**Kick-off: animatronic dragon display**

We hire out outdoor exhibits to parks and town festivals, and we build and maintain them ourselves. Clients keep asking for a dragon that moves. I want an animatronic display: a winged dragon on a rock, wings raised, that starts with sound when visitors approach the barrier.

We will build 12 a year. The aim is €15,000 direct cost each, with tooling spread over three years.

What it has to do:

- **Movement:** neck 20° in all, head 35°, jaw 25°, each wing 20°, tail 25°, and blinking eyes. A full cycle takes 8 s at most.
- **Duty:** two hours of motion a day, 120 days a season, five seasons.
- **Pitch:** 5.0 × 4.5 m with 3.1 m of headroom, all movement included.
- **Moving it:** two people roll it to its place through a gate 2.1 m high. It weighs no more than 260 kg. Parts may come off for the gate if hand tools refit them on site.
- **Weather:** it stands in the rain all season. It plays in wind up to 8 m/s. Parked and bolted down, it stands 18 m/s. We can set flush M12 ground anchors wherever you need them.
- **Power:** our mains unit gives 24 V DC. The figure may draw 600 W.
- **Stopping:** one emergency stop on the display and one with the attendant, 8 m away. Either halts all movement, and nothing restarts by itself.
- **Service:** a fitter (1,000 N) must be able to stand on the base, and steady himself on one of the dragon's knees with 300 N.
- **Looks:** visitors stand close. No open gaps or bare mechanism at the joints, in any pose.

Processes and suppliers are open. Please bring me a layout with its loads worked out, and say plainly where it falls short.

# The design

**1. What the wind and the season ask**

Parked in 18 m/s I allow 240 Pa. Each wing has about 1.4 m² of membrane centred 1.0 m from its axis, plus two small panels: some 390 N m. The wing's own weight, about 20 kg at 0.6 m, adds 116 N m. The parked wing must therefore hold 505 N m. At 8 m/s the wind part falls to 390 × (8/18)² = 77 N m, so the drive must move 193 N m.

Two hours a day at 6 s a cycle is 1,200 cycles, or 720,000 in five seasons. Welds and crank seats are fatigue parts.

**2. One post carries the dragon**

Standing it on its legs looks natural, but a bent leg with half of 150 kg on it puts about 750 N × 0.25 m = 190 N m into the knee before any wind. I use one 80 × 80 × 3 post inside a rock pillar, and the legs only hang from the hips. A side wind of 18 m/s puts roughly 1,700 N m into the post's foot, which gives 74 MPa.

Two 12 mm flanges with four M16 bolts join it to the torso's 60 mm mast. The post stands 60 mm to one side of the mast, so the harness rises inside the post and comes out beside the mast. A 40 × 40 × 3 spine runs forward from the mast, with a 45° brace below it.

**3. Cranks that cannot overrun**

Servo joints need encoders and limits, and they cost more. A gear motor straight on the wing's shaft gives 54 N m, far below 193. So every driven axis has a brushed worm motor that turns one way, a crank and a rod. The crank's throw sets the travel, whatever the controller does, and the worm holds the pose. The cost aim settles this.

| Axis | Travel | Needed, N m (estimate) | Given at the joint, N m |
|---|---|---|---|
| Wing | 25° | 193 | 0.9 × 60 × 4.0 = 216 |
| Neck | 24° | 145, less 101 from springs | 0.9 × 40 × 4.48 = 161 |
| Head | 44° | 25 | 0.9 × 24 × 2.6 = 56 |
| Jaw | 28° | 5 | 0.9 × 2 × 3.9 = 7 |
| Tail | 30° | 20 | 0.9 × 24 × 3.7 = 80 |

At mid travel the neck's two springs each pull 6.9 N/mm × 64 mm = 440 N on a 115 mm lever. The wing's spare 23 N m must also stretch its rubber boot, whose pull is to be worked out.

**4. Wings that stand a gale and pass the gate**

- **Parking:** with the wings up, the crank is near dead centre, so the motor feels hardly any torque. The rod sees 505 / 0.127 = 4.0 kN, which the motor's shaft takes sideways: its maker must confirm that load before release. A hanger behind the bulkhead takes that force into the spine.
- **Shaft:** 25 mm. Torsion alone gives 165 MPa of shear, or 285 MPa equivalent. With bending and the pin holes I estimate 400 MPa, which S355 would not stand, so it is quenched and tempered 42CrMo4. Two 8 mm spring pins hold the rocker, with 10 kN on each shear plane against 21 kN.
- **Fingers:** S355 tube, 25 × 2 with 20 × 1 tips. The third takes 150 N at 1.00 m from the wrist plate: 195 MPa, and about 230 with its weight.
- **Removal:** the 40 mm arm slides 149 mm into a bored socket and is held by two M8 bolts, which a key reaches through a window in the foam. A folding wing would add a loaded hinge in the arm.
- **Crank seat:** the torque reverses in every turn, so the wing crank's square eye is broached to 14.04 mm for a 14 mm shaft.
- **If a rod fails:** a bar under the spine catches the rocker 4° past its stroke.

**5. A tail that curls with one motor**

A second motor in the tail would add weight and a cable. Instead, a crossed rod on 45 mm levers turns the tip the same way as the tail. If the tip is blocked, the motor can put about 1.2 kN into this 670 mm rod. A bare M10 rod buckles at about 1.0 kN. A 15 × 2 sleeve clamped over it carries 8 kN by itself.

**6. A hide without gaps**

Carving foam by hand takes the same hours for every figure. At 12 a year, moulded foam halves should repay their moulds. A stiff glass-fibre shell would show open joints. The halves are mostly 20 mm thick, thinning to 12 mm beside each hinge. There a 2 mm rubber skin runs across, glued flush into a rebate. Spikes cover the upper seam and belly plates the lower one. Rain in torso and tail is to run out at the tail's open tip. Only the last two ribs have drain holes yet; the others' 15 mm rims need them too, and so does the tail's underside some 0.5 m before the tip, where its floor dips by nearly 20 mm.

**7. A base to roll, bolt down and stand on**

Rails of 50 × 50 × 2 carry four castors rated at 120 kg each. The two braked ones stand on outriggers in recesses of the rock, where a shoe reaches the pedals. Four slotted feet take M12 bolts, 900 mm apart along the rails and 668 mm across. Under the rock's top lies 9 mm plywood for the fitter, since the foam alone is only 24 mm thick: one piece in front of the post, and one beside it on the far side. Over the 480 mm between the rails, 1,000 N on a 400 mm strip gives 22 MPa. The rear piece is 165 mm wide and spans 170 mm between cross tubes, which gives 19 MPa. The plywood must be birch, with its face grain along the span: about 40 MPa at break.

**8. Power and stopping**

The motors total 555 W, the loudspeaker 36 W and the logic 2.5 W. Each motor has its own fuse. Two relays in series cut the motor supply, and either latching stop button drops them: one on the driver box, one on a 10 m lead for the attendant. With the stops alone, twisting a button free would close them again. So each relay has a hold contact, and after a stop or a power cut both stay open until the start button is pressed. It sits beside the attendant's stop, out of the figure's reach. The driver box is welded tight, with a gasketed lid and a vent. One harness climbs the post to a junction box at the hip, and from there a cable with a keyed plug runs to each motor, looping across the hinges.

**Making**

- Frames: sawn square tube and laser-cut plate, welded. S355 where stress governs, S235 elsewhere.
- Legs, wing arms, battens and tail tip: bent tube.
- Shafts: turned. Holes for the bushes in the jaw's cheek plates and the tail's knuckle: reamed after welding.
- Hide, rock, horns and feet: moulded foam. Hinge skins and wing boots: moulded rubber.
- Membranes: cut cloth. Teeth, claws and eyelids: printed PA12. Eyes: printed resin.
- Bought: motors, housed bearings, rod ends, castors, loudspeaker, sensor, plugs and stop buttons.

**Assembly**

1. Weld the base; fit castors, plywood, rock slab, driver box and loudspeaker.
2. Weld the torso frame and bolt it to the post. All frame welding ends before foam is fitted to it.
3. Hang the wing roots, neck, head and tail; fit motors, cranks, rods and springs.
4. Lay the cables and run every axis bare.
5. Glue on the pillar's far half, the hide from the tail forward, the hinge skins, the pillar's near half, then head and legs.
6. Slide in the finished wings.

**Check against the memo**

- Pitch: met, about 4.45 × 3.9 m of 5.0 × 4.5 m at the ends of travel. Headroom: met, 2.8 of 3.1 m with the wings up.
- Gate: met, 1.9 of 2.1 m with the wings off. Rolling by two people: missed until it has side props against tipping. The 80 mm nylon wheels need firm ground, and the push is to be tested.
- Tipping: loose on its castors, the figure tips in a side wind of about 11 m/s, or by estimate on a 10° slope in its worst pose, so it must be bolted down outdoors. Before release it needs wheeled side props for the roll, whose reach is to be worked out and which widen it at the gate; the wings go on after bolting down.
- Mass: 200 kg is the design figure. Hide and welds may bring it to 230 kg. To be tested: weigh the first one.
- Travel: met on all axes: neck 24° for 20° asked, head 44° for 35°, jaw 28° for 25°, wings 25° for 20°, tail 30° for 25°; the eyelids blink. Cycle: met, 6 of 8 s at 10 rpm.
- Start with sound: an infrared sensor triggers it; whether it reaches the barrier is to be tested.
- Power: 594 W by the ratings, without the relays' coils. Almost nothing is spare, so the coils and the motors' starting peaks are to be added up before release, and the draw tested. If the peaks pass 600 W, the axes must start in turn.
- Wind, 8 m/s playing and 18 m/s parked: to be tested. In stronger wind the wings come off.
- Five seasons, rain, both stops and the start button: to be tested. The welds' fatigue over 720,000 cycles is to be worked out first.
- Fitter: he can stand on the plywood in front of the pillar and, behind the dragon's right foot, on its far side; pillar, driver box, loudspeaker and that foot take up most of the rest. Outside the far rail some 60 mm of the top are bare foam, which he must not tread on: missed there until plywood reaches under it. 300 N on the raised knee gives about 200 MPa in the leg's S355 tube. The plywood and the hip joint are to be load-tested.
- Joints without gaps: neck, head, tail and wing roots are covered, and the skins' life is to be tested. Missed at the mouth: the jaw has no skin, so its steel arms may show at the back when it is open. Before release a rubber skin must close its corners; its pull is to be worked out against the 2 N m that the jaw drive has spare.
- Cost: not costed. Parts, hours and the moulds' share over 36 figures are to be priced against €15,000 before release. Crank drives, brushed motors, stock tube and moulded halves serve it.

The model doesn't yet have the side props, the skin at the jaw's corners, the missing drain holes or the plywood outside the far rail.

Weak spots I accept:

- To reach a drive, the hide is slit and glued again.
- The neck springs need a puller.
- Finger and tail tips do not bear a grown person's weight, so the barrier stays.

design.py (build123d, millimetres) builds the pieces and their assembly, and ends with product, the parts list, where each made piece names the folder of its shop programs. Its other words: bodies: what moves as one, the first standing still; joins: how the copies of a body hold; joints: a tree, each at 0 in the pose drawn; loops: pins that close a linkage; springs: their two ends; cables: drawn only; order: each copy with the way it comes from, and how far; show: about six seconds of the product at work; slings: cloth or cord fast to two bodies; yearly: how many are made in a year; spec: the ratings, loads, sizes and flows of such a product; drives: what moves each axis. Part 1 of 4:

FILE: design.py
"""Animatronic dragon on a rock: a welded steel skeleton with seven crank drives, under a scaled foam hide."""

import math
from bisect import bisect
from collections import defaultdict
from contextlib import contextmanager
from functools import cache, partial
from itertools import accumulate, pairwise

from build123d import *
from build123d.topology import SkipClean


# ---------------------------------------------------------------- sizes of the figure

# Nape to tail tip: x, y, z of the section's middle, its heading, dip and roll, half width, half depth.
SPINE = [
    (-1602, -405, 1165, 89, 53, 14, 124, 140),
    (-1512, -272, 1355, 56, 46, 6, 130, 142),
    (-1375, -148, 1525, 30, 28, 0, 132, 150),
    (-1150, -38, 1642, 14, 8, 0, 142, 172),
    (-905, 0, 1628, 0, 0, 0, 160, 208),
    (-700, 0, 1568, 0, 0, 0, 200, 272),
    (-450, 0, 1510, 0, 0, 0, 235, 330),
    (-200, 0, 1465, 0, 0, 0, 250, 352),
    (50, 0, 1410, 0, -6, 0, 245, 338),
    (320, 0, 1320, 0, -16, 0, 220, 290),
    (580, 0, 1228, 0, -22, 0, 185, 225),
    (880, 0, 1104, 0, -22, 0, 145, 170),
    (1210, 0, 973, 0, -22, 0, 110, 125),
    (1540, 0, 834, 0, -19, 0, 78, 88),
    (1900, 0, 764, 0, -5, 0, 52, 62),
    (2250, 0, 762, 0, 0, 0, 30, 40),
    (2440, 0, 738, 0, -12, 0, 9, 10),
]
# Each hinge: the row before it, its set-back, its swing each way, and how far the soft skin is free before and behind it
FOLDS = {"head swing": (2, 48, 22, 105, 45), "neck lift": (4, 45, 12, 120, 60), "tail sway": (10, 46, 15, 110, 70), "tail follower": (12, 30, 16, 80, 60)}
SKINS = {"Nape": "head swing", "Neck": "neck lift", "Rump": "tail sway", "Tail": "tail follower"}
SEGMENTS = {"nape": (None, "head swing"), "neck": ("head swing", "neck lift"), "torso": ("neck lift", "tail sway"),
            "tail": ("tail sway", "tail follower"), "tip": ("tail follower", None)}
HIDE_WALL, EDGE_WALL, EDGE_LONG, EDGE_TAPER = 20, 12, 60, 0.1  # the shells thin out toward each hinge, so that they give with the skin
SKIN, SCARF = 2, 3  # the soft skin's thickness, and the length of its bevelled edge
FLANK_RIDGE = (9, 0.47, 0.09, 1400)  # along the neck: height, place and width round the section, and where it has faded out
FULLNESS, GABLE = 0.2, 0.22  # how square the section is, and how it rises to the ridge
SCALE_SIZE, HEAD_SCALE, LEG_SCALE, WING_SCALE = 60, 32, 50, 64
SCALE_RISE = 0.08  # of a scale's size
BELLY_SHARE, BELLY_LOW, BELLY_HIGH = 0.25, 7, 25
SPIKE_PITCH, SPIKE_HIGH, SPIKE_WIDE, SPIKE_TIP, SPIKE_LAND = 62, 43, 30, 2, 5

# Skull, along the head from the nape: x, half width, top, widest line, bottom.
SKULL = [(0, 122, 140, 0, -140), (50, 136, 143, -5, -162), (105, 154, 144, -15, -178), (128, 160, 143, -15, -160), (138, 162, 142, -15, -112),
         (152, 165, 141, -16, -84), (175, 167, 139, -18, -66), (205, 168, 138, -20, -62), (280, 152, 116, -22, -62), (360, 122, 84, -22, -62), (450, 102, 62, -20, -62),
         (530, 91, 58, -18, -62), (590, 84, 64, -15, -62), (640, 68, 40, -20, -62), (670, 46, 6, -30, -62), (684, 20, -28, -44, -58)]
SKULL_WALL, SNOUT_RIB, SNOUT_ROOM, PALATE_Z = 24, 380, 440, -62
BROW = [(60, 100, 14), (130, 108, 42), (215, 96, 66), (270, 76, 58), (335, 50, 22), (480, 30, 12)]  # x, z, how far it stands out
LIP_LINE = [(150, -30, 10), (220, -48, 12), (400, -50, 8), (630, -50, 5)]
EYE_AT, EYE_R, EYE_HOLE = (250, 122, 30), 20, 26
EYE_PLATE_X, EYE_PLATE, EYE_PLATE_LOW = 190, 4, 16  # the plate that carries eyes, lids and their motor: its front face, thickness and lower edge
NOSTRIL_AT, NOSTRIL_SIZE = (586, 20), (30, 17)
CHEEK_AT, CHEEK_R = (165, -5), 75
JAW_HINGE, JAW_DRAWN = (208, 0, -136), 8
# Lower jaw, from its hinge: x, half width, top, widest line, bottom.
JAW = [(-67, 118, 18, 0, -14), (-56, 140, 43, 2, -38), (-34, 152, 63, 12, -58), (0, 157, 72, 24, -68), (55, 150, 77, 36, -64), (100, 134, 66, 40, -52),
       (220, 96, 66, 46, -16), (320, 82, 66, 46, -6), (400, 76, 66, 46, -10), (445, 58, 66, 46, 2), (466, 24, 62, 46, 28)]
JAW_TOP = JAW[-2][2]
HORN_ROOT, HORN_AIM = (135, 88, 104), (150, -20, 100)
HORN = [(-45, 0, 16, 16), (0, 0, 46, 46), (90, 0, 56, 56), (200, -20, 45, 45), (310, -62, 32, 32), (420, -98, 19, 19), (560, -108, 4, 4)]  # in its plane: x, y, radii
HORN_RIDGE = 44

# Legs, each in its own plane (x to the rear, y up, z to the viewer): x, y, radius in the plane, radius across it.
HIP_Z, HIP_Y = 1450, 278
LEG_PLANE = {"left": Pos(0, -HIP_Y, HIP_Z) * Rot(0, 0, 16) * Rot(80, 0, 0), "right": Pos(0, HIP_Y, HIP_Z) * Rot(87, 0, 0)}
LEG = {
    "left": [[(-650, 110, 30, 30), (-590, 105, 92, 80), (-430, 70, 140, 92), (-220, 25, 185, 108), (0, 5, 200, 112), (190, -5, 170, 84), (320, -20, 105, 40), (375, -25, 35, 10)],
             [(-345, -440, 30, 25), (-345, -390, 92, 62), (-365, -300, 88, 64), (-420, -160, 128, 82), (-490, -20, 150, 96), (-545, 95, 125, 90), (-590, 175, 55, 45)],
             [(-605, -630, 96, 96), (-535, -560, 88, 80), (-435, -475, 76, 64), (-330, -390, 78, 62), (-250, -356, 44, 38), (-228, -350, 16, 14)]],
    "right": [[(-300, -420, 30, 30), (-255, -365, 88, 76), (-160, -240, 140, 92), (-50, -100, 185, 108), (30, 10, 190, 106), (120, 120, 135, 60), (170, 185, 40, 12)],
              [(40, -880, 28, 24), (15, -830, 76, 60), (-30, -730, 80, 64), (-110, -580, 112, 80), (-190, -440, 125, 90), (-245, -350, 95, 78), (-280, -290, 40, 36)],
              [(-290, -1112, 96, 96), (-245, -1110, 90, 88), (-165, -1055, 80, 74), (-85, -950, 72, 64), (0, -840, 74, 60), (60, -790, 42, 36), (76, -778, 16, 14)]],
}
# Rows of armour plates: their line, and how far they lie to the outer side.
ARMOUR = {
    "left": [([(-490, -205, 14, 20), (-560, -95, 44, 50), (-612, 20, 52, 62), (-632, 120, 52, 64), (-615, 185, 26, 36)], 0),
             ([(-370, 118, 14, 12), (-270, 105, 50, 34), (-110, 85, 68, 44), (40, 55, 72, 44), (165, 5, 30, 18)], 78)],
    "right": [([(-150, -680, 14, 20), (-230, -570, 44, 50), (-285, -460, 52, 62), (-305, -365, 50, 62), (-290, -305, 26, 36)], 0),
              ([(-190, -190, 14, 12), (-135, -115, 50, 34), (-60, -15, 68, 44), (10, 75, 62, 40), (70, 140, 26, 16)], 70)],
}
LEG_BONE = {"left": [(45, -7), (-555, 90), (-315, -372), (-570, -595)], "right": [(25, 40), (-225, -360), (12, -835), (-200, -1100)]}
PLATE_PITCH, TOE_RIDGE = 58, 34
ANKLE = [(0, 0, 96, 96), (45, 0, 84, 118), (100, -12, 56, 118), (140, -16, 24, 90)]
TOE = [(30, -22, 46, 42), (100, -30, 54, 49), (165, -10, 48, 45), (215, 26, 33, 32)]
TOE_APART, TOE_SPLAY = 58, 19
CLAW = [(0, 0, 29), (40, 3, 26), (80, 13, 17), (125, 36, 2)]  # x, y, radius

# Left wing: the bone's shoulder, elbow and wrist, and where the membrane leaves the back.
WING_Y, WING_Z = 78, 1721.5  # the wings' axes
SHOULDER, ELBOW, WRIST, WING_REAR = Vector(-735, -WING_Y, WING_Z), Vector(-200, -572, 2116), Vector(-884, -785, 2479), Vector(-26, -78, 1760)
MEMBRANE, MEMBRANE_UNDER = 1, 23  # its thickness, and how far it lies under the arm's tube
HUMP = 1.3  # fingers and knuckle are so much higher above the membrane, where their tubes lie
# In the plane of the hand, from the wrist:
FINGERS = [(50, 2300), (41.8, 2275), (29.6, 2260)]  # angle from the forearm, length
FINGER = [(0.02, 0, 40, 40), (0.25, 0, 40, 38), (0.55, 0, 34, 33), (0.84, 0, 29, 27), (0.94, -12, 18, 16), (1, -32, 4, 4)]  # share of the length, droop, radii
FOREARM = [(-40, -10, 30, 26), (30, 0, 66, 56), (250, 0, 58, 54), (560, 0, 62, 56), (790, 0, 76, 64), (860, 4, 56, 48), (892, 6, 18, 16)]
KNUCKLE = [(-135, -57, 32, 32), (-70, -25, 50, 44), (40, 16, 84, 56), (190, 70, 112, 46), (330, 110, 84, 26), (450, 140, 20, 8)]
UPPER_ARM = [(-20, 0, 44, 38), (70, 0, 72, 60), (300, 0, 82, 66), (560, 0, 100, 76), (720, 0, 128, 88), (850, 0, 150, 96)]  # from the elbow
SCALLOPS = [(1530, 1505), (1712, 1121)]  # deepest points between the finger tips
TRAILING_EDGE = [(1686, 823), (1408, 483), (1222, 104), (1165, -235)]
LEADING_EDGE = [(190, -800), (232, -661), (272, -520), (356, -387), (524, -263), (690, -195), (880, -195)]  # in the front panel, from the elbow

# Rock: the slab, and the pillar from its foot up (z, front x, rear x, how far it reaches to the viewer and away).
SLAB_X, SLAB_Y, SLAB_Z, SLAB_WALL = (-1200, 370), (-410, 350), (62, 192), 38
POST_Y = -60
PILLAR = [(192, -650, 335, 250, 150), (250, -630, 345, 245, 148), (300, -580, 335, 225, 146), (345, -490, 245, 205, 140), (385, -365, 220, 195, 135),
          (470, -350, 205, 200, 130), (550, -305, 180, 190, 122), (640, -220, 160, 172, 112), (730, -160, 138, 155, 100), (860, -122, 100, 148, 90),
          (960, -108, 96, 142, 84), (1060, -110, 96, 142, 84), (1290, -122, 102, 165, 84)]
PILLAR_HOLLOW = [(192, -560, 290, 222, 104), (290, -490, 255, 195, 94), (380, -310, 178, 165, 88), (550, -240, 140, 152, 80), (730, -112, 100, 118, 64),
                 (950, -66, 62, 88, 46), (1060, -54, 54, 40, 40), (1290, -54, 54, 40, 40)]
BOULDERS = [(-480, 215, 170, 135, 275), (-215, 210, 160, 140, 298), (30, 225, 140, 150, 292), (235, 205, 120, 125, 290),
            (-165, 480, 165, 150, 255), (75, 450, 115, 160, 232), (-15, 740, 115, 140, 196), (-5, 1060, 80, 190, 165)]  # x, z, radii, how far out
FACET = 58


# ---------------------------------------------------------------- sculpting: rows, sections and scales

def spline(rows, dims):
    """The distance of each row along a smooth line through the rows, and a function that gives the row at any distance."""
    knots = [0, *accumulate(math.dist(a[:dims], b[:dims]) for a, b in pairwise(rows))]
    rates = [[(v - u) / (t - s) for u, v in zip(a, b)] for (a, b), (s, t) in zip(pairwise(rows), pairwise(knots))]
    slopes = [rates[0], *([2 * p * q / (p + q) if p * q > 0 else 0 for p, q in zip(a, b)] for a, b in pairwise(rates)), rates[-1]]

    def row(s):
        k = min(max(bisect(knots, s) - 1, 0), len(rows) - 2)
        h = knots[k + 1] - knots[k]
        t = (s - knots[k]) / h
        return [(1 + 2 * t) * (1 - t) ** 2 * a + t * (1 - t) ** 2 * h * p + t * t * (3 - 2 * t) * b + t * t * (t - 1) * h * q
                for a, b, p, q in zip(rows[k], rows[k + 1], slopes[k], slopes[k + 1])]
    return knots, row


def spaced(start, end, step):
    """Stations from start to end, about step apart; step may be a function of the station."""
    stations = [start]
    while stations[-1] < end:
        stations.append(stations[-1] + (step(stations[-1]) if callable(step) else step))
    return [start + (s - start) * (end - start) / (stations[-1] - start) for s in stations]


def shares(count, staggered=False):
    """Places from 0 to 1 across a row of scales; every other row is set over by half a scale."""
    return [0, *((j + 0.5) / count for j in range(count)), 1] if staggered else [j / count for j in range(count + 1)]


def laced(a, b):
    """Walks along two lines of (place, point); gives for each step the line that it is on, the edge, and the point opposite."""
    i = j = 0
    while i < len(a) - 1 or j < len(b) - 1:
        if j == len(b) - 1 or i < len(a) - 1 and a[i][0] + a[i + 1][0] <= b[j][0] + b[j + 1][0]:
            yield 0, i, b[j][1]
            i += 1
        else:
            yield 1, j, a[i][1]
            j += 1


def sheet(rings, pull=None, scaled=lambda k, u: True):
    """Facets over a run of sections. With pull, each diamond is a scale whose rear tip is raised along the mould's pull."""
    opposite, facets = defaultdict(list), []
    for k, pair in enumerate(pairwise(rings)):
        for line, j, point in laced(*pair):
            opposite[k + line, j].append(point)
    for (k, j), tips in opposite.items():
        (u, p), (v, q) = rings[k][j], rings[k][j + 1]
        if pull is not None and len(tips) == 2 and 0 < j < len(rings[k]) - 2 and scaled(k, (u + v) / 2):
            front, rear = tips
            lean = abs((q - p).cross(rear - front).normalized().dot(pull))
            tip = (p + q) * 0.27 + rear * 0.46 + pull * (SCALE_RISE * min((rear - front).length, 1.2 * (q - p).length) / max(lean, 0.33))
            facets += [(a, b, tip) for a, b in pairwise((front, p, rear, q, front))]
        else:
            facets += [(p, q, tip) for tip in tips]
    return facets


def closed(facets):
    solid = Solid(Shell([Face(Wire.make_polygon(corners)) for corners in facets]))
    return solid if solid.volume > 0 else Solid(solid.wrapped.Reversed())


def walled(outer, inner, even=False, **scales):
    """A solid between two runs of (station, section), shut along its four borders. even: the scales are hollow."""
    facets = sheet([ring for _, ring in outer], **scales) + sheet([ring for _, ring in inner], **(scales if even else {}))
    for end in (0, -1):
        facets += sheet([outer[end][1], inner[end][1]])
        facets += sheet([[(s, ring[end][1]) for s, ring in run] for run in (outer, inner)])
    return closed(facets)


def two_sided(sides, pull, scaled=lambda k, u: True):
    """A full solid from the two halves of its sections, with flat ends."""
    facets = sheet(sides[0], pull, scaled) + sheet(sides[1], -pull, scaled)
    return closed(facets + [[p for _, p in sides[0][end] + sides[1][end][-2:0:-1]] for end in (0, -1)])


def limb(rows, size, ridge=0, scales=True, hump=1):
    """A limb in the XY plane through rows (x, y, radius in the plane, radius across), scaled, or ridged at a pitch; hump heightens its -z side."""
    knots, row = spline(rows, 2)
    if ridge:
        marks = spaced(0, knots[-1], ridge)
        stations = [(a + (b - a) * t, swell) for a, b in pairwise(marks) for t, swell in ((0, 0.88), (0.35, 0.98), (0.8, 1.04))] + [(knots[-1], 1)]
    else:
        stations = [(s, 1) for s in spaced(0, knots[-1], size / 2 if scales else size)]
    sides = [[], []]
    for k, (s, swell) in enumerate(stations):
        x, y, wide, high = row(s)
        a, b = row(max(s - 30, 0)), row(min(s + 30, knots[-1]))
        across = Vector(a[1] - b[1], b[0] - a[0], 0).normalized()
        count = max(round(math.pi * (wide + high) / 2 / size), 8 if ridge else 4)
        for half, side in zip(sides, (1, -hump)):
            half.append([(u, Vector(x, y, side * swell * high * math.sin(math.pi * u)) + across * (swell * wide * math.cos(math.pi * u)))
                         for u in shares(count, scales and not ridge and k % 2)])
    return two_sided(sides, Vector(0, 0, 1), lambda k, u: scales and not ridge)


def limb_end(rows, end):
    """The flat end of a limb (0 or -1), with x pointing out of it."""
    knots, row = spline(rows, 2)
    inside = row(30 if end == 0 else knots[-1] - 30)
    return Pos(*rows[end][:2]) * Rot(0, 0, math.degrees(math.atan2(rows[end][1] - inside[1], rows[end][0] - inside[0])))


def pocket(width, length, depth, draft=0.1):
    """A drafted cutter that stands on its narrow end at z = 0."""
    return Solid.make_loft([Pos(0, 0, z) * Wire.make_rect(width + 2 * draft * z, length + 2 * draft * z) for z in (0, depth)], ruled=True)


# ---------------------------------------------------------------- neck, torso and tail

KNOTS, spine_row = spline(SPINE, 3)


def station(s):
    """The section at s: its place (x to the head, y to the dragon's left, z to the ridge), half width and half depth."""
    x, y, z, heading, dip, roll, wide, deep = spine_row(s)
    return Pos(x, y, z) * Rot(0, 0, 180 + heading) * Rot(0, dip, 0) * Rot(roll, 0, 0), wide, deep


def contour(wide, deep, u):
    """y and z of a half section, from the ridge (u = 0) to the keel (u = 1)."""
    across, up = math.sin(math.pi * u), math.cos(math.pi * u)
    return wide * across * (1 + FULLNESS * up * up), deep * up * (1 - GABLE * across * up * up)


def half_ring(place, wide, deep, side, us):
    plane = Plane(place)
    return [(u, plane.origin + plane.y_dir * (side * y) + plane.z_dir * z) for u in us for y, z in [contour(wide, deep, u)]]


def hinge(fold):
    row, back, *_ = FOLDS[fold]
    return station(KNOTS[row])[0] * Pos(-back, 0, 0)


def scale_at(s):
    return min(0.09 * sum(spine_row(s)[6:]) + 22, SCALE_SIZE)


ROWS = spaced(0, KNOTS[-1], lambda s: scale_at(s) / 2)  # of scales, from the nape to the tail's tip


def row_near(s):
    return min(range(len(ROWS)), key=lambda k: abs(ROWS[k] - s))


# The first and the last row of each hinge's skin, which laps each shell by one row.
SKIN_ROWS = {fold: (row_near(KNOTS[row] + back - before) - 1, row_near(KNOTS[row] + back + behind) + 1) for fold, (row, back, _, before, behind) in FOLDS.items()}
BOOT_ROWS, BOOT_SHARE = range(SKIN_ROWS["neck lift"][1] + 1, SKIN_ROWS["neck lift"][1] + 10), 0.38  # the skin at a wing's root, and how far round the section it goes


def shown_rows(segment):
    front, rear = SEGMENTS[segment]
    return SKIN_ROWS[front][1] if front else 0, SKIN_ROWS[rear][0] if rear else len(ROWS) - 1


def span(segment):
    """The stations between which a segment shows."""
    return tuple(ROWS[k] for k in shown_rows(segment))


def skin_span(fold):
    return tuple(ROWS[k] for k in SKIN_ROWS[fold])


def middle(run):
    return station(sum(run) / 2)[0]


def seat(segment):
    return middle(span(segment))


def room(s):
    place, wide, deep = station(s)
    from_edge = min(max(ROWS[first + 1] - s, s - ROWS[last - 1]) for first, last in SKIN_ROWS.values())
    wall = min(HIDE_WALL, EDGE_WALL + EDGE_TAPER * max(from_edge - EDGE_LONG, 0), 0.6 * wide)
    return place, wide - wall, deep - wall


def swell(s, u):
    """How far the neck's ridge stands out."""
    high, level, width, end = FLANK_RIDGE
    return high * math.exp(-((u - level) / width) ** 2) * max(min(1, s / 150, (end - s) / 300), 0)


def room_ring(s, side, us, frame=Location()):
    place, wide, deep = room(s)
    return [half_ring(frame.inverse() * place, wide + swell(s, u), deep, side, [u])[0] for u in us]


def hide_ring(k, side, frame, sunk=0, shift=0):
    """A row of scales on one side, in the given frame. The rows under a wing's boot are sunk for it, unless sunk is None."""
    s = ROWS[k] + shift
    (place, wide, deep), ring = station(s), []
    us = shares(max(round(math.pi * sum(spine_row(ROWS[k])[6:]) / 2 / scale_at(ROWS[k])), 4), k % 2)
    if k in BOOT_ROWS:
        us[us.index(min(us, key=lambda u: abs(u - BOOT_SHARE)))] = BOOT_SHARE
    for u in us:
        less = 0 if sunk is None else sunk or SKIN * (k in BOOT_ROWS and u <= BOOT_SHARE)
        ring += half_ring(frame.inverse() * place, wide - less + swell(s, u), deep - less, side, [u])
    return s, ring


def flank(segment, side):
    """One half shell of a segment, with a rebate for the skin at each hinge; side 1 is the dragon's left."""
    (front, rear), (first, last), (start, end), frame = SEGMENTS[segment], shown_rows(segment), span(segment), seat(segment)
    ring = partial(hide_ring, side=side, frame=frame)
    outer = [ring(k) for k in range(first, last + 1)]
    if front:
        outer = [ring(first - 1, sunk=SKIN), ring(first, sunk=SKIN, shift=-SCARF), *outer]
    if rear:
        outer += [ring(last, sunk=SKIN, shift=SCARF), ring(last + 1, sunk=SKIN)]
    stations = [outer[0][0]] * bool(front) + spaced(start, end, 50) + [outer[-1][0]] * bool(rear)
    inner = [(s, room_ring(s, side, shares(14), frame)) for s in stations]
    bare = lambda s, u: u > 1 - BELLY_SHARE - 0.01 or ROWS[BOOT_ROWS[0]] <= s <= ROWS[BOOT_ROWS[-1]] and u < BOOT_SHARE
    return walled(outer, inner, pull=Vector(0, side, 0), scaled=lambda k, u: (start < outer[k][0] < end) and not bare(outer[k][0], u))


@cache
def skin(title, side):
    """One half of the soft skin over a hinge."""
    (first, last), frame = SKIN_ROWS[SKINS[title]], middle(skin_span(SKINS[title]))
    outer = [hide_ring(k, side, frame) for k in range(first, last + 1)]
    inner = [hide_ring(k, side, frame, SKIN, SCARF * ((k == first) - (k == last))) for k in range(first, last + 1)]
    return walled(outer, inner, True, pull=Vector(0, side, 0), scaled=lambda k, u: u < 1 - BELLY_SHARE - 0.04)


@cache
def torso_form(grown=0):
    """The torso as a plain solid, which legs, wings and pillar are fitted to."""
    stations = [station(s) for s in spaced(KNOTS[3], KNOTS[11], 90)]
    return two_sided([[half_ring(place, wide + grown, deep + grown, side, shares(12)) for place, wide, deep in stations] for side in (1, -1)], Vector(0, 1, 0), lambda k, u: False)


def belly(start, end, hollow=False):
    """A run of overlapping belly plates, which covers the lower seam of the halves. Over a hinge they are a hollow skin with a rim to glue."""
    local = middle((start, end)).inverse()

    def ring(s, rise, less=0):
        place, wide, deep = station(s)
        points = []
        for v in sorted(shares(10) + [0.035, 0.965] * bool(less)):
            off = abs(2 * v - 1)
            lift = rise and 3 + rise * min(1, 0.25 + deep / 250) * (1 - off ** 4) * (off < 0.9 or not less) - less
            points.append((v, half_ring(local * place, wide + lift, deep + lift, 1 if v > 0.5 else -1, [1 - off * BELLY_SHARE])[0][1]))
        return s, points
    marks = spaced(start, end, lambda s: 0.3 * spine_row(s)[7] + 55)
    steps = [(a + (b - a) * t, rise) for a, b in pairwise(marks) for t, rise in ((0, BELLY_LOW), (0.3, 0.7 * BELLY_HIGH), (0.6, 0.92 * BELLY_HIGH), (0.88, BELLY_HIGH))]
    steps.append((end, BELLY_LOW))
    inner = [ring(s, rise * (start < s < end), 3) for s, rise in steps] if hollow else [ring(s, 0) for s, _ in steps[::2]]
    return walled([ring(s, rise) for s, rise in steps], inner)


def crest(start, end, hollow=False):
    """A row of spikes on a strip, which covers the upper seam of the halves. Over a hinge they are a hollow skin with a rim to glue."""
    local = middle((start, end)).inverse()

    def ring(s, rise, slim=1, inside=False):
        place, wide, deep = station(s)
        size, plane = min(1, 0.42 + deep / 260), Plane(local * place)
        half = min(SPIKE_WIDE * size / 2, 0.6 * wide)
        drop, high = 0.7 * GABLE * half * deep / wide + 0.5 + hollow, rise and 7 + rise * size
        corners = [(half, 5.5 * bool(rise) - drop), (0.55 * slim * half, high / 2), (SPIKE_TIP, high)]
        if inside:
            corners = [(half, -drop), (half - SKIN, -drop * (1 - SKIN / half)), *[(y - less, max(z - lower, 0)) for (y, z), less, lower in zip(corners[1:], (3, 1.5), (3, 6))]]
        return s, [(k, plane.origin + plane.y_dir * y + plane.z_dir * (deep + z)) for k, (y, z) in enumerate([(-y, z) for y, z in corners] + corners[::-1], -inside)]
    marks = spaced(start, end - SPIKE_LAND * hollow, lambda s: SPIKE_PITCH * min(1, 0.5 + spine_row(s)[7] / 300))
    steps = [(a + (b - a) * t, SPIKE_HIGH * rise, slim) for a, b in pairwise(marks) for t, rise, slim in ((0, 0.05, 1.3), (0.3, 0.6, 1.1), (0.62, 1, 0.8), (0.7, 0.98, 0.8))]
    steps += [(marks[-1], 2, 1.3)] * hollow + [(end, 2, 1.3)]
    inner = [ring(s, rise, slim, True) for s, rise, slim in steps] if hollow else [ring(s, 0) for s in marks]
    return walled([ring(*step) for step in steps], inner)


# ---------------------------------------------------------------- head

HEAD = station(0)[0]
JAW_AT = HEAD * Pos(JAW_HINGE) * Rot(0, JAW_DRAWN, 0)


def head_contour(row, u, wall=0, flat=0):
    """A point of a half section of skull or jaw; flat: which half (1 the upper, -1 the lower) is nearly square."""
    x, wide, top, mid, bottom = row
    across, up = math.sin(math.pi * u), math.cos(math.pi * u)
    high = max((top - mid if up > 0 else mid - bottom) - wall, 6)
    square = up * flat > 0
    z = math.copysign(min(abs(up) * 1.6, 0.97 + 0.03 * abs(up)), up) if square else up * (1 - 0.26 * across * up * up)
    return Vector(x, (wide - wall) * across * (1 + (0.3 if square else FULLNESS) * up * up), mid + high * z)


def ridge(line, x, z, width):
    """How far a ridge along a line of (x, z, height) stands out at x, z."""
    _, level, high = spline(line, 1)[1](min(max(x, line[0][0]), line[-1][0]) - line[0][0])
    return high * math.exp(-((z - level) ** 2 + max(line[0][0] - x, x - line[-1][0], 0) ** 2) / width ** 2)


def skull_point(row, u):
    """A point of the skull with its brow, lip, cheek, eye socket and nostril."""
    p = head_contour(row, u, flat=-1 if row[0] > 135 else 0)
    spots = [(CHEEK_AT, CHEEK_R, 12), (EYE_AT[::2], 42, -20), (NOSTRIL_AT, 38, 20)]
    out = ridge(BROW, p.X, p.Z, 26) + ridge(LIP_LINE, p.X, p.Z, 14) + sum(h * math.exp(-(math.dist(at, (p.X, p.Z)) / r) ** 2) for at, r, h in spots)
    return Vector(p.X, p.Y + out * min(1, p.Y / 60, p.X / 50), p.Z)


def skull_room(s):
    row = spline(SKULL, 1)[1]
    x, wide, top, mid, bottom = row(s)
    inside = (x, wide - 8 * (s > 0), top, mid, max(bottom, row(s + SKULL_WALL)[4]))
    return [(u, head_contour(inside, u, SKULL_WALL if s else HIDE_WALL)) for u in shares(10)]


def skull_half():
    knots, row = spline(SKULL, 1)
    steep = lambda s: 0.45 if 105 < s < 150 or s > 655 else 1
    outer = [(s, [(u, skull_point(row(s), u)) for u in shares(round((row(s)[1] + (row(s)[2] - row(s)[4]) / 2) * 1.7 / HEAD_SCALE) + 2, k % 2)])
             for k, s in enumerate(spaced(0, knots[-1], lambda s: steep(s) * HEAD_SCALE / 2))]
    inner = [(s, skull_room(s)) for s in (0, 50, 85, 115, 150, EYE_PLATE_X - EYE_PLATE / 2, 205, 280, SNOUT_RIB, SNOUT_ROOM)]
    inner += [(s, [(u, Vector(s, 0, row(s)[3] + 4 * math.cos(math.pi * u))) for u in shares(2)]) for s in (SNOUT_ROOM + 20, knots[-1])]  # the snout is solid
    return walled(outer, inner, pull=Vector(0, 1, 0), scaled=lambda k, u: u < 0.72 and outer[k][0] < 665)


def jaw_form():
    knots, row = spline(JAW, 1)
    sides = [[], []]
    for k, s in enumerate(spaced(0, knots[-1], lambda s: HEAD_SCALE / (4 if s < 25 or s > 505 else 2))):
        count = round(row(s)[1] * 3 / HEAD_SCALE) + 2
        for half, way, us in zip(sides, (1, -1), (shares(6), shares(count, k % 2))):
            half.append([(u, Vector(p.X, math.copysign(p.Y, u - 0.5), p.Z)) for u in us for p in [head_contour(row(s), 0.5 - way * (0.5 - abs(u - 0.5)), flat=1)]])
    facets = sheet(sides[0]) + sheet([ring for ring in sides[1][::-1]], Vector(0, 0, -1))
    return closed(facets + [[p for _, p in sides[0][end] + sides[1][end][-2:0:-1]] for end in (0, -1)])


def horn_at(side):
    turn, dip, roll = HORN_AIM
    return Pos(HORN_ROOT[0], side * HORN_ROOT[1], HORN_ROOT[2]) * Rot(0, 0, side * turn) * Rot(0, dip, 0) * Rot(90 + side * (roll - 90), 0, 0)


# ---------------------------------------------------------------- legs

def leg_form(leg):
    out = 1 if leg == "left" else -1
    plates = [Pos(0, 0, out * off) * limb(rows, LEG_SCALE / 2, ridge=PLATE_PITCH * (1.5 if off else 1)) for rows, off in ARMOUR[leg]]
    thigh, *rest = [limb(rows, LEG_SCALE) for rows in LEG[leg]]
    return thigh.fuse(*rest, *plates)


def foot_at(leg):
    return LEG_PLANE[leg] * limb_end(LEG[leg][2], 0)


def toe_at(k):
    return Pos(0, 0, k * TOE_APART) * Rot(0, -k * TOE_SPLAY, 0)


# ---------------------------------------------------------------- wings

HAND = Plane(WRIST, x_dir=ELBOW - WRIST, z_dir=(WING_REAR - WRIST).cross(ELBOW - WRIST))  # z points to the underside
UNDER = HAND.z_dir * MEMBRANE_UNDER
ARM_PLANE = Plane(ELBOW, x_dir=SHOULDER - ELBOW, z_dir=(WRIST - ELBOW).cross(SHOULDER - ELBOW))
PANELS = {"hand": Plane(WRIST + UNDER, HAND.x_dir, HAND.z_dir), "front": Plane(ELBOW + UNDER, ARM_PLANE.x_dir, ARM_PLANE.z_dir),
          "root": Plane(ELBOW + UNDER, x_dir=SHOULDER - ELBOW, z_dir=(SHOULDER - ELBOW).cross(WING_REAR - ELBOW))}


def within(place, shape):
    """A shape that stands in the figure's frame, seen from a piece's own place."""
    return Location(place).inverse() * shape if isinstance(place, Plane) else place.inverse() * shape


def flat(plane, point):
    return tuple(plane.to_local_coords(point))[:2]


def finger_point(k, share, droop=0):
    return tuple(Vector(FINGERS[k][1] * share, droop).rotate(Axis.Z, FINGERS[k][0]))[:2]


@cache
def wing_bones():
    """Arm, hand and fingers as one scaled solid, in the frame of the hand's membrane."""
    upper_arm = Plane(ELBOW + UNDER, x_dir=SHOULDER - ELBOW, z_dir=PANELS["front"].z_dir + PANELS["root"].z_dir)
    fingers = [Rot(0, 0, angle) * limb([(length * share, *rest) for share, *rest in FINGER], WING_SCALE, hump=HUMP) for angle, length in FINGERS]
    bones = limb(FOREARM, LEG_SCALE).fuse(limb(KNUCKLE, LEG_SCALE, hump=HUMP), *fingers, within(PANELS["hand"], upper_arm * limb(UPPER_ARM, LEG_SCALE)))
    return max(bones.cut(within(PANELS["hand"], torso_form(8))).solids(), key=lambda solid: solid.volume)


def above_membrane():
    """All that lies on the upper side of the three panels."""
    elbow = HAND.to_local_coords(ELBOW)
    wrist, rear, shoulder = (elbow + (HAND.to_local_coords(p) - elbow) * 3 for p in (WRIST, WING_REAR, SHOULDER))
    tent = closed([(elbow, wrist, rear), (elbow, wrist, shoulder), (elbow, rear, shoulder), (wrist, rear, shoulder)])
    return Solid.make_box(8000, 8000, 400, Plane((-4000, -4000, -400))).fuse(tent)


def channel(points, radius, open_by=0):
    """A drafted bed for a tube along points in the XY plane; open_by carries it on toward +z."""
    corners = [(1.04 * radius, 0), (0.74 * radius, -0.74 * radius), (0, -1.02 * radius), (-0.74 * radius, -0.74 * radius), (-1.04 * radius, 0)]
    corners += [(-1.1 * radius, open_by), (1.1 * radius, open_by)] if open_by else [(-a, -b) for a, b in corners[1:4]]
    points, rings = [Vector(p) for p in points], []
    for k, p in enumerate(points):
        ways = [(b - a).normalized() for a, b in pairwise(points[max(k - 1, 0):k + 2])]
        way = (ways[0] + ways[-1]).normalized()
        rings.append([p + Vector(-way.Y, way.X) * (a / way.dot(ways[0])) + Vector(0, 0, b) for a, b in corners])
    return closed(sheet([list(enumerate(ring + ring[:1])) for ring in rings]) + [rings[0], rings[-1]])


def bent_line(points, radius):
    return FilletPolyline(*points, radius=radius).wire()


def bent_points(points, radius):
    """Points along a bent tube's middle, close enough together to bed it."""
    with BuildLine(mode=Mode.PRIVATE):
        edges = bent_line(points, radius).order_edges()
    found = [edge @ (k / n) for edge in edges for n in [1 if edge.geom_type == GeomType.LINE else 5] for k in range(n)] + [edges[-1] @ 1]
    return [(p.X, p.Y) for p in found]


# ---------------------------------------------------------------- rock

def rough(*seeds):
    """A fixed scatter from -1 to 1, which gives the rock its hewn facets."""
    return 2 * (math.sin(sum(seed * factor for seed, factor in zip(seeds, (12.9, 78.2, 37.7)))) * 4375.5 % 1) - 1


def pillar_half(side):
    """side -1 is the viewer's. The halves part at the post's middle."""
    knots, row = spline(PILLAR, 1)
    outer, inner = [], []
    for k, s in enumerate(spaced(0, knots[-1 if side < 0 else -2], lambda s: FACET * (0.6 if s < 200 else 0.9))):
        z, front, rear, *reach = row(s)
        front, rear, ring = front + 7 * rough(k), rear + 7 * rough(k, 1), []
        count = round((rear - front + 160) / FACET)
        for j, u in enumerate(shares(count, k % 2)):
            within_edge = 0 < u < 1
            t = u + within_edge * 0.16 * rough(k, j) / count
            x = front + (rear - front) * (0.3 * t + 0.35 * (1 - math.cos(math.pi * t)))
            out = reach[side > 0] * math.sin(math.pi * t) ** 0.6 * within_edge
            for at_x, at_z, wide, high, far in BOULDERS * within_edge:
                off = ((x - at_x) / wide) ** 2 + ((z - at_z) / high) ** 2
                out = max(out, (far - 75 * off) * (1 if side < 0 else 0.4) * min(1, 0.45 + 4 * min(t, 1 - t)) * (off < 1.3))
            lift = 9 * rough(j, k, 2) * (within_edge and 0 < k and s < knots[-2] - 1)
            ring.append((u, Vector(x, side * (out + within_edge * 9 * rough(j, k, 3)), z + lift)))
        outer.append((s, ring))
    hollow = spline(PILLAR_HOLLOW, 1)[1]
    for s in spaced(0, outer[-1][0], 70):
        _, front, rear, *reach = hollow(s)
        out, taper = reach[side > 0], (rear - front) * 0.11
        corners = [(front, 0), (front + taper, out), (rear - taper, out), (rear, 0)]
        inner.append((s, [(u, Vector(x, side * y, PILLAR[0][0] + s)) for u, (x, y) in zip((0, 0.2, 0.8, 1), corners)]))
    return walled(outer, inner)


def slab_form():
    (x0, x1), (y0, y1), (z0, z1) = SLAB_X, SLAB_Y, SLAB_Z
    rings = []
    for k, (inset, z, scatter) in enumerate(((0, z0, 4), (9, z0 + 55, 4), (21, z1 - 20, 6), (50, z1, 9))):
        cut = 40 - inset / 3
        a, b, c, d = x0 + inset, x1 - inset, y0 + inset, y1 - inset
        corners = [Vector(p) for p in ((a + cut, c), (b - cut, c), (b, c + cut), (b, d - cut), (b - cut, d), (a + cut, d), (a, d - cut), (a, c + cut), (a + cut, c))]
        ring = []
        for side, (p, q) in enumerate(pairwise(corners)):
            count = max(round((q - p).length / (2 * FACET)), 1)
            for j, u in enumerate(shares(count, k % 2 and count > 1)[:-1]):
                out = (q - p).normalized().cross(Vector(0, 0, 1)) * (scatter * rough(k, side, j))
                ring.append((side + u, p + (q - p) * u + out + Vector(0, 0, z + (0 < k < 3) * 15 * rough(j, side, k))))
        rings.append(ring + [(8, ring[0][1])])
    return closed(sheet(rings) + [[p for _, p in rings[end][:-1]] for end in (0, -1)])


# ---------------------------------------------------------------- pieces of the hide

def carved(form, *cutters):
    """A sculpted form less its beds and windows."""
    with SkipClean():
        return max(form.cut(*cutters).solids(), key=lambda solid: solid.volume)


def lofted(rings):
    """A solid through rings of equally many corners."""
    return closed(sheet([list(enumerate(ring + ring[:1])) for ring in rings]) + [rings[0], rings[-1]])


def window(x, z, wide, high, side, start, depth=330):
    """A drafted window through the torso's wall, pulled sideways."""
    return within(seat("torso"), Plane((x, -side * start, z), x_dir=(1, 0, 0), z_dir=(0, -side, 0)) * pocket(wide, high, depth, 0.03))


WING_NOTCH = (-640, 1815, 176, 210)  # each half of the torso goes on over its wing's socket, and the boot closes the notch: x, z, width, height


def torso_half(side):
    post = [window(0, 1110, 90, 190, -1, POST_Y - 44, 120)] if side > 0 else []
    return carved(flank("torso", side), window(*WING_NOTCH, side, -5), window(0, HIP_Z, 128, 128, side, 100), *post)


def make_nape_left():
    return flank("nape", 1)


def make_nape_right():
    return flank("nape", -1)


def make_neck_left():
    return flank("neck", 1)


def make_neck_right():
    return flank("neck", -1)


def make_torso_left():
    return torso_half(1)


def make_torso_right():
    return torso_half(-1)


@cache
def make_tail_left():
    return flank("tail", 1)


def make_tail_right():
    return mirror(make_tail_left(), Plane.XZ)


@cache
def make_tip_left():
    return flank("tip", 1)


def make_tip_right():
    return mirror(make_tip_left(), Plane.XZ)


PILLAR_GAP = (KNOTS[7] + 75, KNOTS[8] + 175)  # the belly plates stop at the pillar
BELLIES = {"throat": span("nape"), "neck": span("neck"), "chest": (span("torso")[0], PILLAR_GAP[0]), "hip": (PILLAR_GAP[1], span("torso")[1]),
           "tail": span("tail"), "tip": (span("tip")[0], KNOTS[15] - 120)}
CRESTS = {"nape": span("nape"), "neck": span("neck"), "back": span("torso"), "tail": span("tail"), "tip": (span("tip")[0], KNOTS[-1] - 70)}


def make_throat_plates():
    return belly(*BELLIES["throat"])


def make_neck_plates():
    return belly(*BELLIES["neck"])


def make_chest_plates():
    return belly(*BELLIES["chest"])


def make_hip_plates():
    return belly(*BELLIES["hip"])


def make_tail_plates():
    return belly(*BELLIES["tail"])


def make_tip_plates():
    return belly(*BELLIES["tip"])


def make_nape_spikes():
    return crest(*CRESTS["nape"])


def make_neck_spikes():
    return crest(*CRESTS["neck"])


def make_back_spikes():
    return crest(*CRESTS["back"])


def make_tail_spikes():
    return crest(*CRESTS["tail"])


def make_tip_spikes():
    return crest(*CRESTS["tip"])


def make_nape_skin_left():
    return skin("Nape", 1)


def make_nape_skin_right():
    return skin("Nape", -1)


def make_nape_skin_plates():
    return belly(*skin_span(SKINS["Nape"]), hollow=True)


def make_nape_skin_spikes():
    return crest(*skin_span(SKINS["Nape"]), hollow=True)


def make_neck_skin_left():
    return skin("Neck", 1)


def make_neck_skin_right():
    return skin("Neck", -1)


def make_neck_skin_plates():
    return belly(*skin_span(SKINS["Neck"]), hollow=True)


def make_neck_skin_spikes():
    return crest(*skin_span(SKINS["Neck"]), hollow=True)


def make_rump_skin_left():
    return skin("Rump", 1)


def make_rump_skin_right():
    return mirror(skin("Rump", 1), Plane.XZ)


def make_rump_skin_plates():
    return belly(*skin_span(SKINS["Rump"]), hollow=True)


def make_rump_skin_spikes():
    return crest(*skin_span(SKINS["Rump"]), hollow=True)


def make_tail_skin_left():
    return skin("Tail", 1)


def make_tail_skin_right():
    return mirror(skin("Tail", 1), Plane.XZ)


def make_tail_skin_plates():
    return belly(*skin_span(SKINS["Tail"]), hollow=True)


def make_tail_skin_spikes():
    return crest(*skin_span(SKINS["Tail"]), hollow=True)


BOOT_COLLAR = (60, 130)  # from and to, along the wing's socket


@cache
def make_left_wing_boot():
    """The skin that closes the torso's notch, with a collar that is glued round the socket; z lies along the socket."""
    frame, radius = across(SOCKET_AT), SOCKET_TUBE[0] / 2
    outer, inner = ([(s, [(u, p) for u, p in ring if u <= BOOT_SHARE]) for k in BOOT_ROWS for s, ring in [hide_ring(k, 1, frame, sunk)]] for sunk in (None, SKIN))
    patch = walled(outer, inner, True, pull=Vector(0, 0, 1), scaled=lambda k, u: u > 0.08)
    collar, bore = (lofted([[Vector(r, 0, z).rotate(Axis.Z, turn) for turn in range(0, 360, 15)] for r, z in ends]) for ends in
                    (((radius + SKIN + 2, BOOT_COLLAR[0]), (radius + SKIN, BOOT_COLLAR[1])), ((radius + 0.8, 0), (radius - 0.2, BOOT_COLLAR[1] + 1))))
    with SkipClean():
        return carved(patch.fuse(max(collar.cut(patch).solids(), key=lambda solid: solid.center().Z)), bore)


def make_right_wing_boot():
    return mirror(make_left_wing_boot(), Plane.XY)


def funnel(x, z, y0, y1, small, large, tilt=0):
    """A twelve-sided tapered cutter across the head; small and large are its two radii at y0 and y1."""
    rings = [[Vector(x, y, z) + Vector(a * math.cos(k * math.pi / 6), 0, b * math.sin(k * math.pi / 6)).rotate(Axis.Y, tilt) for k in range(12)]
             for y, (a, b) in ((y0, small), (y1, large))]
    return lofted(rings)


LID_ROOM = [(198, 40, 80, 100), (222, 40, 30, 92)]  # for the lid's arms and hub: x, length, height, depth


@cache
def make_skull_left():
    eye = funnel(EYE_AT[0], EYE_AT[2], 60, 200, (EYE_HOLE - 1,) * 2, (EYE_HOLE + 5, EYE_HOLE + 3))
    nostril = funnel(*NOSTRIL_AT, 58, 135, [0.5 * size for size in NOSTRIL_SIZE], [1.3 * size for size in NOSTRIL_SIZE], tilt=10)
    linkage = Plane((190, -10, -75), x_dir=(1, 0, 0), z_dir=(0, 1, 0)) * pocket(200, 104, 80, -0.03)  # the jaw's arms and rod pass here
    lids = [Plane((x, 40, EYE_AT[2]), x_dir=(1, 0, 0), z_dir=(0, 1, 0)) * pocket(long, high, deep, -0.03) for x, long, high, deep in LID_ROOM]
    return carved(skull_half(), eye, nostril, linkage, *lids)


def make_skull_right():
    return mirror(make_skull_left(), Plane.XZ)


@cache
def make_left_horn():
    return carved(limb(HORN, 22, ridge=HORN_RIDGE), within(horn_at(1), make_skull_left()))


def make_right_horn():
    return mirror(make_left_horn(), Plane.XY)


JAW_PLATE_Z, JAW_PLATE_X = 44, (70, 380)


def make_lower_jaw():
    return carved(jaw_form(), Pos(20, 0, -30) * pocket(230, 128, 126, 0.04), Pos(250, 0, JAW_PLATE_Z) * pocket(270, 86, 40))


LEG_TUBE, LEG_BEND, HIP_PLATE = (25, 2.5), 50, (100, 6)
LEG_WALL = 28  # round the hollows of thigh and shank


@cache
def leg_whole(leg):
    out = 1 if leg == "left" else -1
    bed = channel(bent_points(LEG_BONE[leg], LEG_BEND), LEG_TUBE[0] / 2)
    hip = Pos(0, 0, out * 2) * Rot(90 + 90 * out, 0, 0) * pocket(112, 112, 150, 0.06)
    form = leg_form(leg).cut(within(LEG_PLANE[leg], torso_form(3)), bed, hip)
    if leg == "right":  # it also passes the belly plates
        form = form.cut(within(LEG_PLANE[leg], Pos(0, 0, -BELLY_HIGH) * torso_form(3)))
    return max(form.solids(), key=lambda solid: solid.volume)


def leg_half(leg, side):
    """The half on the +z or -z side of the leg's plane."""
    outer, (thigh, shank, _) = side == (1 if leg == "left" else -1), LEG[leg]
    hollows = [limb([(x, y, wide - LEG_WALL, high - LEG_WALL) for x, y, wide, high in rows], 2 * LEG_SCALE, scales=False) for rows in [shank[2:-1]] + [thigh[1:-2]] * outer]
    return carved(leg_whole(leg), Pos(0, 0, 0.2 - side * 200) * Box(3000, 3000, 400, mode=Mode.PRIVATE), *hollows)


def make_left_leg_outer():
    return leg_half("left", 1)


def make_left_leg_inner():
    return leg_half("left", -1)


def make_right_leg_outer():
    return leg_half("right", -1)


def make_right_leg_inner():
    return leg_half("right", 1)


def make_foot():
    return limb(ANKLE, LEG_SCALE / 2, scales=False).fuse(*[toe_at(k) * limb(TOE, 22, ridge=TOE_RIDGE) for k in (-1, 0, 1)])


ARM_TUBE, ARM_BEND, ARM_END = (40, 2), 80, 30  # precision tube to EN 10305-3, 0.15 either way on its diameter
FINGER_TUBES = {"Finger tube": ((25, 2), 180, 950), "Finger tip": ((20, 1), 890, 1950)}  # section, from and to; the tip is welded into the root
SOCKET_TUBE, SOCKET_BORE, SOCKET_DEEP, SOCKET_LEAD, SOCKET_END, SOCKET_BOLTS = (48.3, 5), 40.5, 150, 1, 220, (150, 185)
ARM_START = SOCKET_END - SOCKET_DEEP + 1
WRIST_PLATE = [(-25, -25), (245, -25), (235, 118), (156, 210), (-25, 25)]
WRIST_CAP, CAP = [(50, 19.5), (235, 19.5), (231, 117), (158, 207), (50, 78)], 2  # with the wrist plate it boxes in the fingers
WRIST_THICK = MEMBRANE_UNDER - ARM_TUBE[0] // 2
CAP_Z = -WRIST_THICK - FINGER_TUBES["Finger tube"][0][0] - CAP
# A batten, welded along the forearm, lies over the seam from the elbow to the back and holds out the inner wing
BATTEN, BATTEN_BEND, BATTEN_Y, BATTEN_START, BATTEN_SHORT, SEAM = (15, 1.5), 45, 25.05, 600, 45, 12
SEAM_LINE = [Vector(flat(HAND, p)) for p in (ELBOW, WING_REAR)]
SEAM_WAY = (SEAM_LINE[1] - SEAM_LINE[0]).normalized()
BATTEN_LINE = [(BATTEN_START, BATTEN_Y), tuple(SEAM_LINE[0] + SEAM_WAY * (BATTEN_Y / SEAM_WAY.Y))[:2], tuple(SEAM_LINE[1] - SEAM_WAY * BATTEN_SHORT)[:2]]
ARMPIT = 10  # degrees that a wing sinks or rises before its pads come as near to the flank as at rest
UPPER_ARM_LENGTH = (SHOULDER - ELBOW).length
ARM_LINE = [(UPPER_ARM_LENGTH - ARM_START, 0), (0, 0), flat(ARM_PLANE, WRIST + HAND.x_dir * ARM_END)]


def socket_room():
    """Room round the wing's socket, its bolts and the boot's collar, in the figure's frame."""
    return ARM_PLANE * channel([(UPPER_ARM_LENGTH - SOCKET_END - 12, 0), (UPPER_ARM_LENGTH + 60, 0)], 42)


def flank_room(turn):
    return within(PANELS["hand"], torso_form(8).rotate(Axis(SHOULDER, (1, 0, 0)), turn))


def finger_height(name):
    """Of a finger tube's middle; the tip lies on the root's bore."""
    (root, wall), *_ = FINGER_TUBES["Finger tube"]
    return -WRIST_THICK - (root / 2 if name == "Finger tube" else wall + FINGER_TUBES[name][0][0] / 2)


@cache
def make_left_wing_upper():
    hand, up = PANELS["hand"], -PANELS["hand"].z_dir
    beds = [within(hand, ARM_PLANE * channel(bent_points(ARM_LINE, ARM_BEND), ARM_TUBE[0] / 2, 34)), within(hand, socket_room())]
    beds += [Pos(0, 0, finger_height(name)) * Rot(0, 0, angle) * channel([(start - 4, 0), (end + 4, 0)], d / 2 - 0.1, 24)
             for angle, _ in FINGERS for name, ((d, _), start, end) in FINGER_TUBES.items()]
    beds += [Pos(0, 0, -BATTEN[0] / 2) * channel([(BATTEN_START - 4, BATTEN_Y), *bent_points(BATTEN_LINE, BATTEN_BEND)[1:]], 0.72 * BATTEN[0], 40)]
    plate = Solid.extrude(Face(Wire.make_polygon([(1.03 * x - 2, 1.03 * y - 1, -WRIST_THICK) for x, y in WRIST_PLATE])), (0, 0, 10))
    rings = [[Vector(140, 90, z) + Vector(x - 140, y - 90) * grown for x, y in WRIST_CAP] for z, grown in ((CAP_Z - 0.1, 1.01), (5, 1.04))]
    over_bolts = point(SOCKET_AT, sum(SOCKET_BOLTS) / 2, 0, 52) - up * 45  # a key reaches the socket's bolts through this window
    keyway = within(hand, Plane(over_bolts, ARM_WAY - up * ARM_WAY.dot(up), up) * pocket(76, 30, 130, 0.04))
    return carved(wing_bones() & above_membrane(), *beds, plate, lofted(rings), keyway, flank_room(ARMPIT), flank_room(-ARMPIT))


FOREARM_HOLLOW, FINGER_HOLLOW = (110, 700, 34), (420, 1550, 17)  # from, to and radius


@cache
def make_left_wing_lower():
    runs = [(0, FOREARM_HOLLOW), *((angle, FINGER_HOLLOW) for angle, _ in FINGERS)]
    hollows = [Rot(0, 0, angle) * Rot(180, 0, 0) * channel([(start, 0), (end, 0)], radius, 5) for angle, (start, end, radius) in runs]
    return carved(wing_bones(), Pos(0, 0, MEMBRANE) * above_membrane(), within(PANELS["hand"], socket_room()), flank_room(-ARMPIT), *hollows)


def make_right_wing_upper():
    return mirror(make_left_wing_upper(), Plane.XY)


def make_right_wing_lower():
    return mirror(make_left_wing_lower(), Plane.XY)


def cloth(panel, outline):
    """A panel of the membrane, trimmed clear of the back and the socket."""
    trimmed = outline.cut(within(PANELS[panel], torso_form(6)), within(PANELS[panel], socket_room()))
    with BuildPart() as piece:
        extrude(max(trimmed.faces(), key=lambda face: face.area), MEMBRANE, dir=(0, 0, 1))
    return piece.part


def make_hand_membrane():
    tips = [finger_point(k, 0.975, -22) for k in range(3)]
    rear = flat(HAND, WING_REAR)
    allowance = [SEAM_LINE[k] + SEAM_WAY * along + SEAM_WAY.rotate(Axis.Z, -90) * SEAM for k, along in ((1, -SEAM), (0, 110))]  # it is sewn down on the root panel
    allowance.append(SEAM_LINE[0] + SEAM_WAY * (110 - SEAM))
    with BuildSketch() as outline:
        with BuildLine():
            Polyline(rear, *allowance, flat(HAND, ELBOW), (0, 0), finger_point(0, 0.85), tips[0])
            for (a, b), deepest in zip(pairwise(tips), SCALLOPS):
                ThreePointArc(a, deepest, b)
            ThreePointArc(tips[2], *TRAILING_EDGE[:2])
            ThreePointArc(*TRAILING_EDGE[1:])
            RadiusArc(TRAILING_EDGE[-1], rear, -350)
        make_face()
    return cloth("hand", outline.face())


def make_front_membrane():
    wrist = flat(ARM_PLANE, WRIST)
    with BuildSketch() as outline:
        with BuildLine():
            Polyline(LEADING_EDGE[-1], (LEADING_EDGE[-1][0], -0.6), (0.7, -0.6), (wrist[0] + 0.6, wrist[1]), LEADING_EDGE[0])
            for k in (0, 2, 4):
                ThreePointArc(*LEADING_EDGE[k:k + 3])
        make_face()
    return cloth("front", outline.face())

def make_root_membrane():
    x, y = flat(PANELS["root"], WING_REAR + UNDER)
    with BuildSketch() as outline:
        Polygon((0.5, 0.3), (UPPER_ARM_LENGTH, 0.3), (x + 0.4, y), align=None)
    return cloth("root", outline.face())


LEAD_WAY = (-270, 490)  # where the drum's lead enters the pillar


def make_pillar_near():
    lead_way = Plane((LEAD_WAY[0], -14, LEAD_WAY[1]), x_dir=(1, 0, 0), z_dir=(0, 1, 0)) * pocket(260, 14, 20)
    return carved(pillar_half(-1), Pos(0, -POST_Y, 0) * torso_form(4), lead_way)


def make_pillar_far():
    return pillar_half(1)


RAIL_Z, BOX_X, BOX_Y, BOX_TOP = (118, 168), (-1135, -1010), (-21, 201), 378
CRADLE_X, CRADLE_WIDE, DRUM_AT = (-965, -850), 160, Pos(-925, 25, 362) * Rot(0, 24, 0)


SLAB_BLOCK, SLAB_CREASE = (Pos(-1015, -213, SLAB_Z[1]) * Rot(0, 0, -38), 62, 36, 30), -47  # the small block before the sensor; x of the crease in the near face
SKIRT_ARCHES = [[(-800, 0), (-560, 13), (-420, 18), (-290, 0)], [(240, 0), (335, 26), (390, 34), (390, 0)]]  # x, and how far the near skirt's edge is raised
RECESSES, RECESS_Z = [(-1170, -855), (-45, 335)], 160  # in the far skirt, from x to x: a shoe reaches the brake pedals here, and a spanner the anchor feet


def make_rock_slab():
    (x0, x1), (y0, y1), (z0, z1), (block_at, *block) = SLAB_X, SLAB_Y, SLAB_Z, SLAB_BLOCK
    hollow = Pos((x0 + x1) / 2, (y0 + y1) / 2, RAIL_Z[1]) * Rot(180, 0, 0) * pocket(x1 - x0 - 2 * SLAB_WALL - 10, y1 - y0 - 2 * SLAB_WALL - 10, 120, 0.08)
    treads = []
    for line in (TREAD_LINE, REAR_TREAD_LINE):
        outline = Wire.make_polygon(line)
        treads.append(lofted([[Vector(p) + Vector(0, 0, RAIL_Z[1] + z) for p in (min(outline.offset_2d(grown, Kind.INTERSECTION).vertices(), key=lambda v: (Vector(v) - Vector(c)).length) for c in line)]
                              for z, grown in ((-1, 3), (TREAD, 2))]))
    windows = [(0, POST_Y, 212, 212), (sum(BOX_X) / 2, sum(BOX_Y) / 2, BOX_X[1] - BOX_X[0] + 10, BOX_Y[1] - BOX_Y[0] + 8),
               (sum(CRADLE_X) / 2, DRUM_AT.position.Y, CRADLE_X[1] - CRADLE_X[0] + 6, CRADLE_WIDE + 6)]
    sweeps = [Pos(x, CASTOR_Y[0], 96) * Rot(180, 0, 0) * pocket(110, 118, 40, 0.45) for x in CASTOR_X]  # room for the near wheels to swivel
    recesses = [Pos((a + b) / 2, y1, RECESS_Z) * Rot(180, 0, 0) * pocket(b - a, 130, 110, 0.03) for a, b in RECESSES]
    arches = [lofted([[Vector(x, y, z0 - 1 + rise) for x, rise in arch] for y in (y0 - 20, y0 + 55)]) for arch in SKIRT_ARCHES]
    crease = lofted([[Vector(SLAB_CREASE + x, y0 + inset + y, z) for x, y in ((-14, -14), (14, -14), (0, 9))] for inset, z in ((0, z0 - 1), (21, z1 - 20), (52, z1 + 1))])
    form = slab_form().fuse(block_at * Pos(0, 0, block[2]) * Rot(180, 0, 0) * pocket(*block[:2], block[2] + 1, 0.06))
    return carved(form, hollow, *treads, *sweeps, *recesses, *arches, crease, *[Pos(x, y, RAIL_Z[1] - 5) * pocket(long, wide, 60, 0.03) for x, y, long, wide in windows])


# ---------------------------------------------------------------- teeth, tongue, eyes and claws

GUM, LINING, TOOTH_PITCH, TOOTH_TIP = (14, 3), 3, 25, 1.5
UPPER_ARCH = [(325, 108), (400, 92), (500, 80), (585, 73), (632, 60), (662, 37), (674, 0)]  # x, y in the head
LOWER_ARCH = [(105, 84), (200, 66), (300, 58), (375, 53), (410, 41), (430, 23), (438, 0)]  # x, y in the jaw
UPPER_TEETH, LOWER_TEETH = (15, 33), (13, 29)  # length at the back and at the front
TONGUE = [(150, 0, 20, 9), (200, 0, 34, 11), (290, 0, 32, 13), (365, 0, 22, 10), (400, 0, 7, 7)]
# A lid turns about a fore-and-aft axle through its eye. Angles run from the line of sight upward: the lid's edge goes from 32 (open) to -28 (shut).
UPPER_LID, LOWER_LID, LID_ARMS = (20, 132), (-130, -34), {"upper": 120, "lower": -85}
LID_GAP, LID_WALL, LID_HUB, LID_SHAFT, LID_PLAY, LID_ARM, LID_ARM_THICK, LID_INSERT = 1.5, 2, 13, 6, 0.2, 27, 5, 4
LEFT_LID_RANGE = [-48, 12.5]  # the tie rod makes it follow the right lid within half a degree
EYE_FLAT, EYE_BORE, AXLE_X = 19, 27, (184, 256)  # from the eye's middle to its back; the depth of its bore; the axle's ends


def whole_arch(half):
    return [*half, *((x, -y) for x, y in half[-2::-1])]


def arch_outline(half, grown):
    """The outline of an arch, grown outward."""
    line = whole_arch(half)
    ways = [(Vector(line[min(k + 1, len(line) - 1)]) - Vector(line[max(k - 1, 0)])).normalized() for k in range(len(line))]
    return [(x - way.Y * grown, y + way.X * grown) for (x, y), way in zip(line, ways)]


def teeth(half, lengths):
    line = Wire.make_polygon(whole_arch(half), close=False)
    count = round(line.length / TOOTH_PITCH)
    with BuildPart() as strip:
        with BuildSketch():
            Polygon(*arch_outline(half, -GUM[0] / 2), *arch_outline(half, GUM[0] / 2)[::-1], align=None)
        extrude(amount=GUM[1])
        for k in range(count):
            share = (k + 0.5) / count
            length = lengths[0] + (lengths[1] - lengths[0]) * min(1, 2.6 * min(share, 1 - share)) - 4 * (k % 2)
            with Locations(line @ share + Vector(0, 0, GUM[1])):
                Cone(min(0.2 * length + 1.5, 6), TOOTH_TIP, length - GUM[1], align=(Align.CENTER, Align.CENTER, Align.MIN))
    return strip.part


def lining(half):
    with BuildPart() as skin:
        with BuildSketch():
            Polygon(*arch_outline(half, -GUM[0] / 2 - 0.5)[::-1], align=None)
        extrude(amount=LINING)
    return skin.part


def make_upper_teeth():
    return teeth(UPPER_ARCH, UPPER_TEETH)


def make_lower_teeth():
    return teeth(LOWER_ARCH, LOWER_TEETH)


def make_palate():
    return lining(UPPER_ARCH)


def make_mouth_floor():
    return lining(LOWER_ARCH)


def make_tongue():
    return carved(limb(TONGUE, 10, scales=False), Pos(300, 0, -20 + 0.2) * Box(400, 100, 40, mode=Mode.PRIVATE))


def make_claw():
    with BuildPart() as claw:
        for k, (x, y, radius) in enumerate(CLAW):
            with BuildSketch(Plane((x, y, 0), x_dir=(0, 0, 1), z_dir=(1, 0.2 * k, 0))):
                Ellipse(0.9 * radius, radius)
        loft()
    return claw.part


def from_pole(radius, angle):
    return radius * math.sin(math.radians(angle)), radius * math.cos(math.radians(angle))
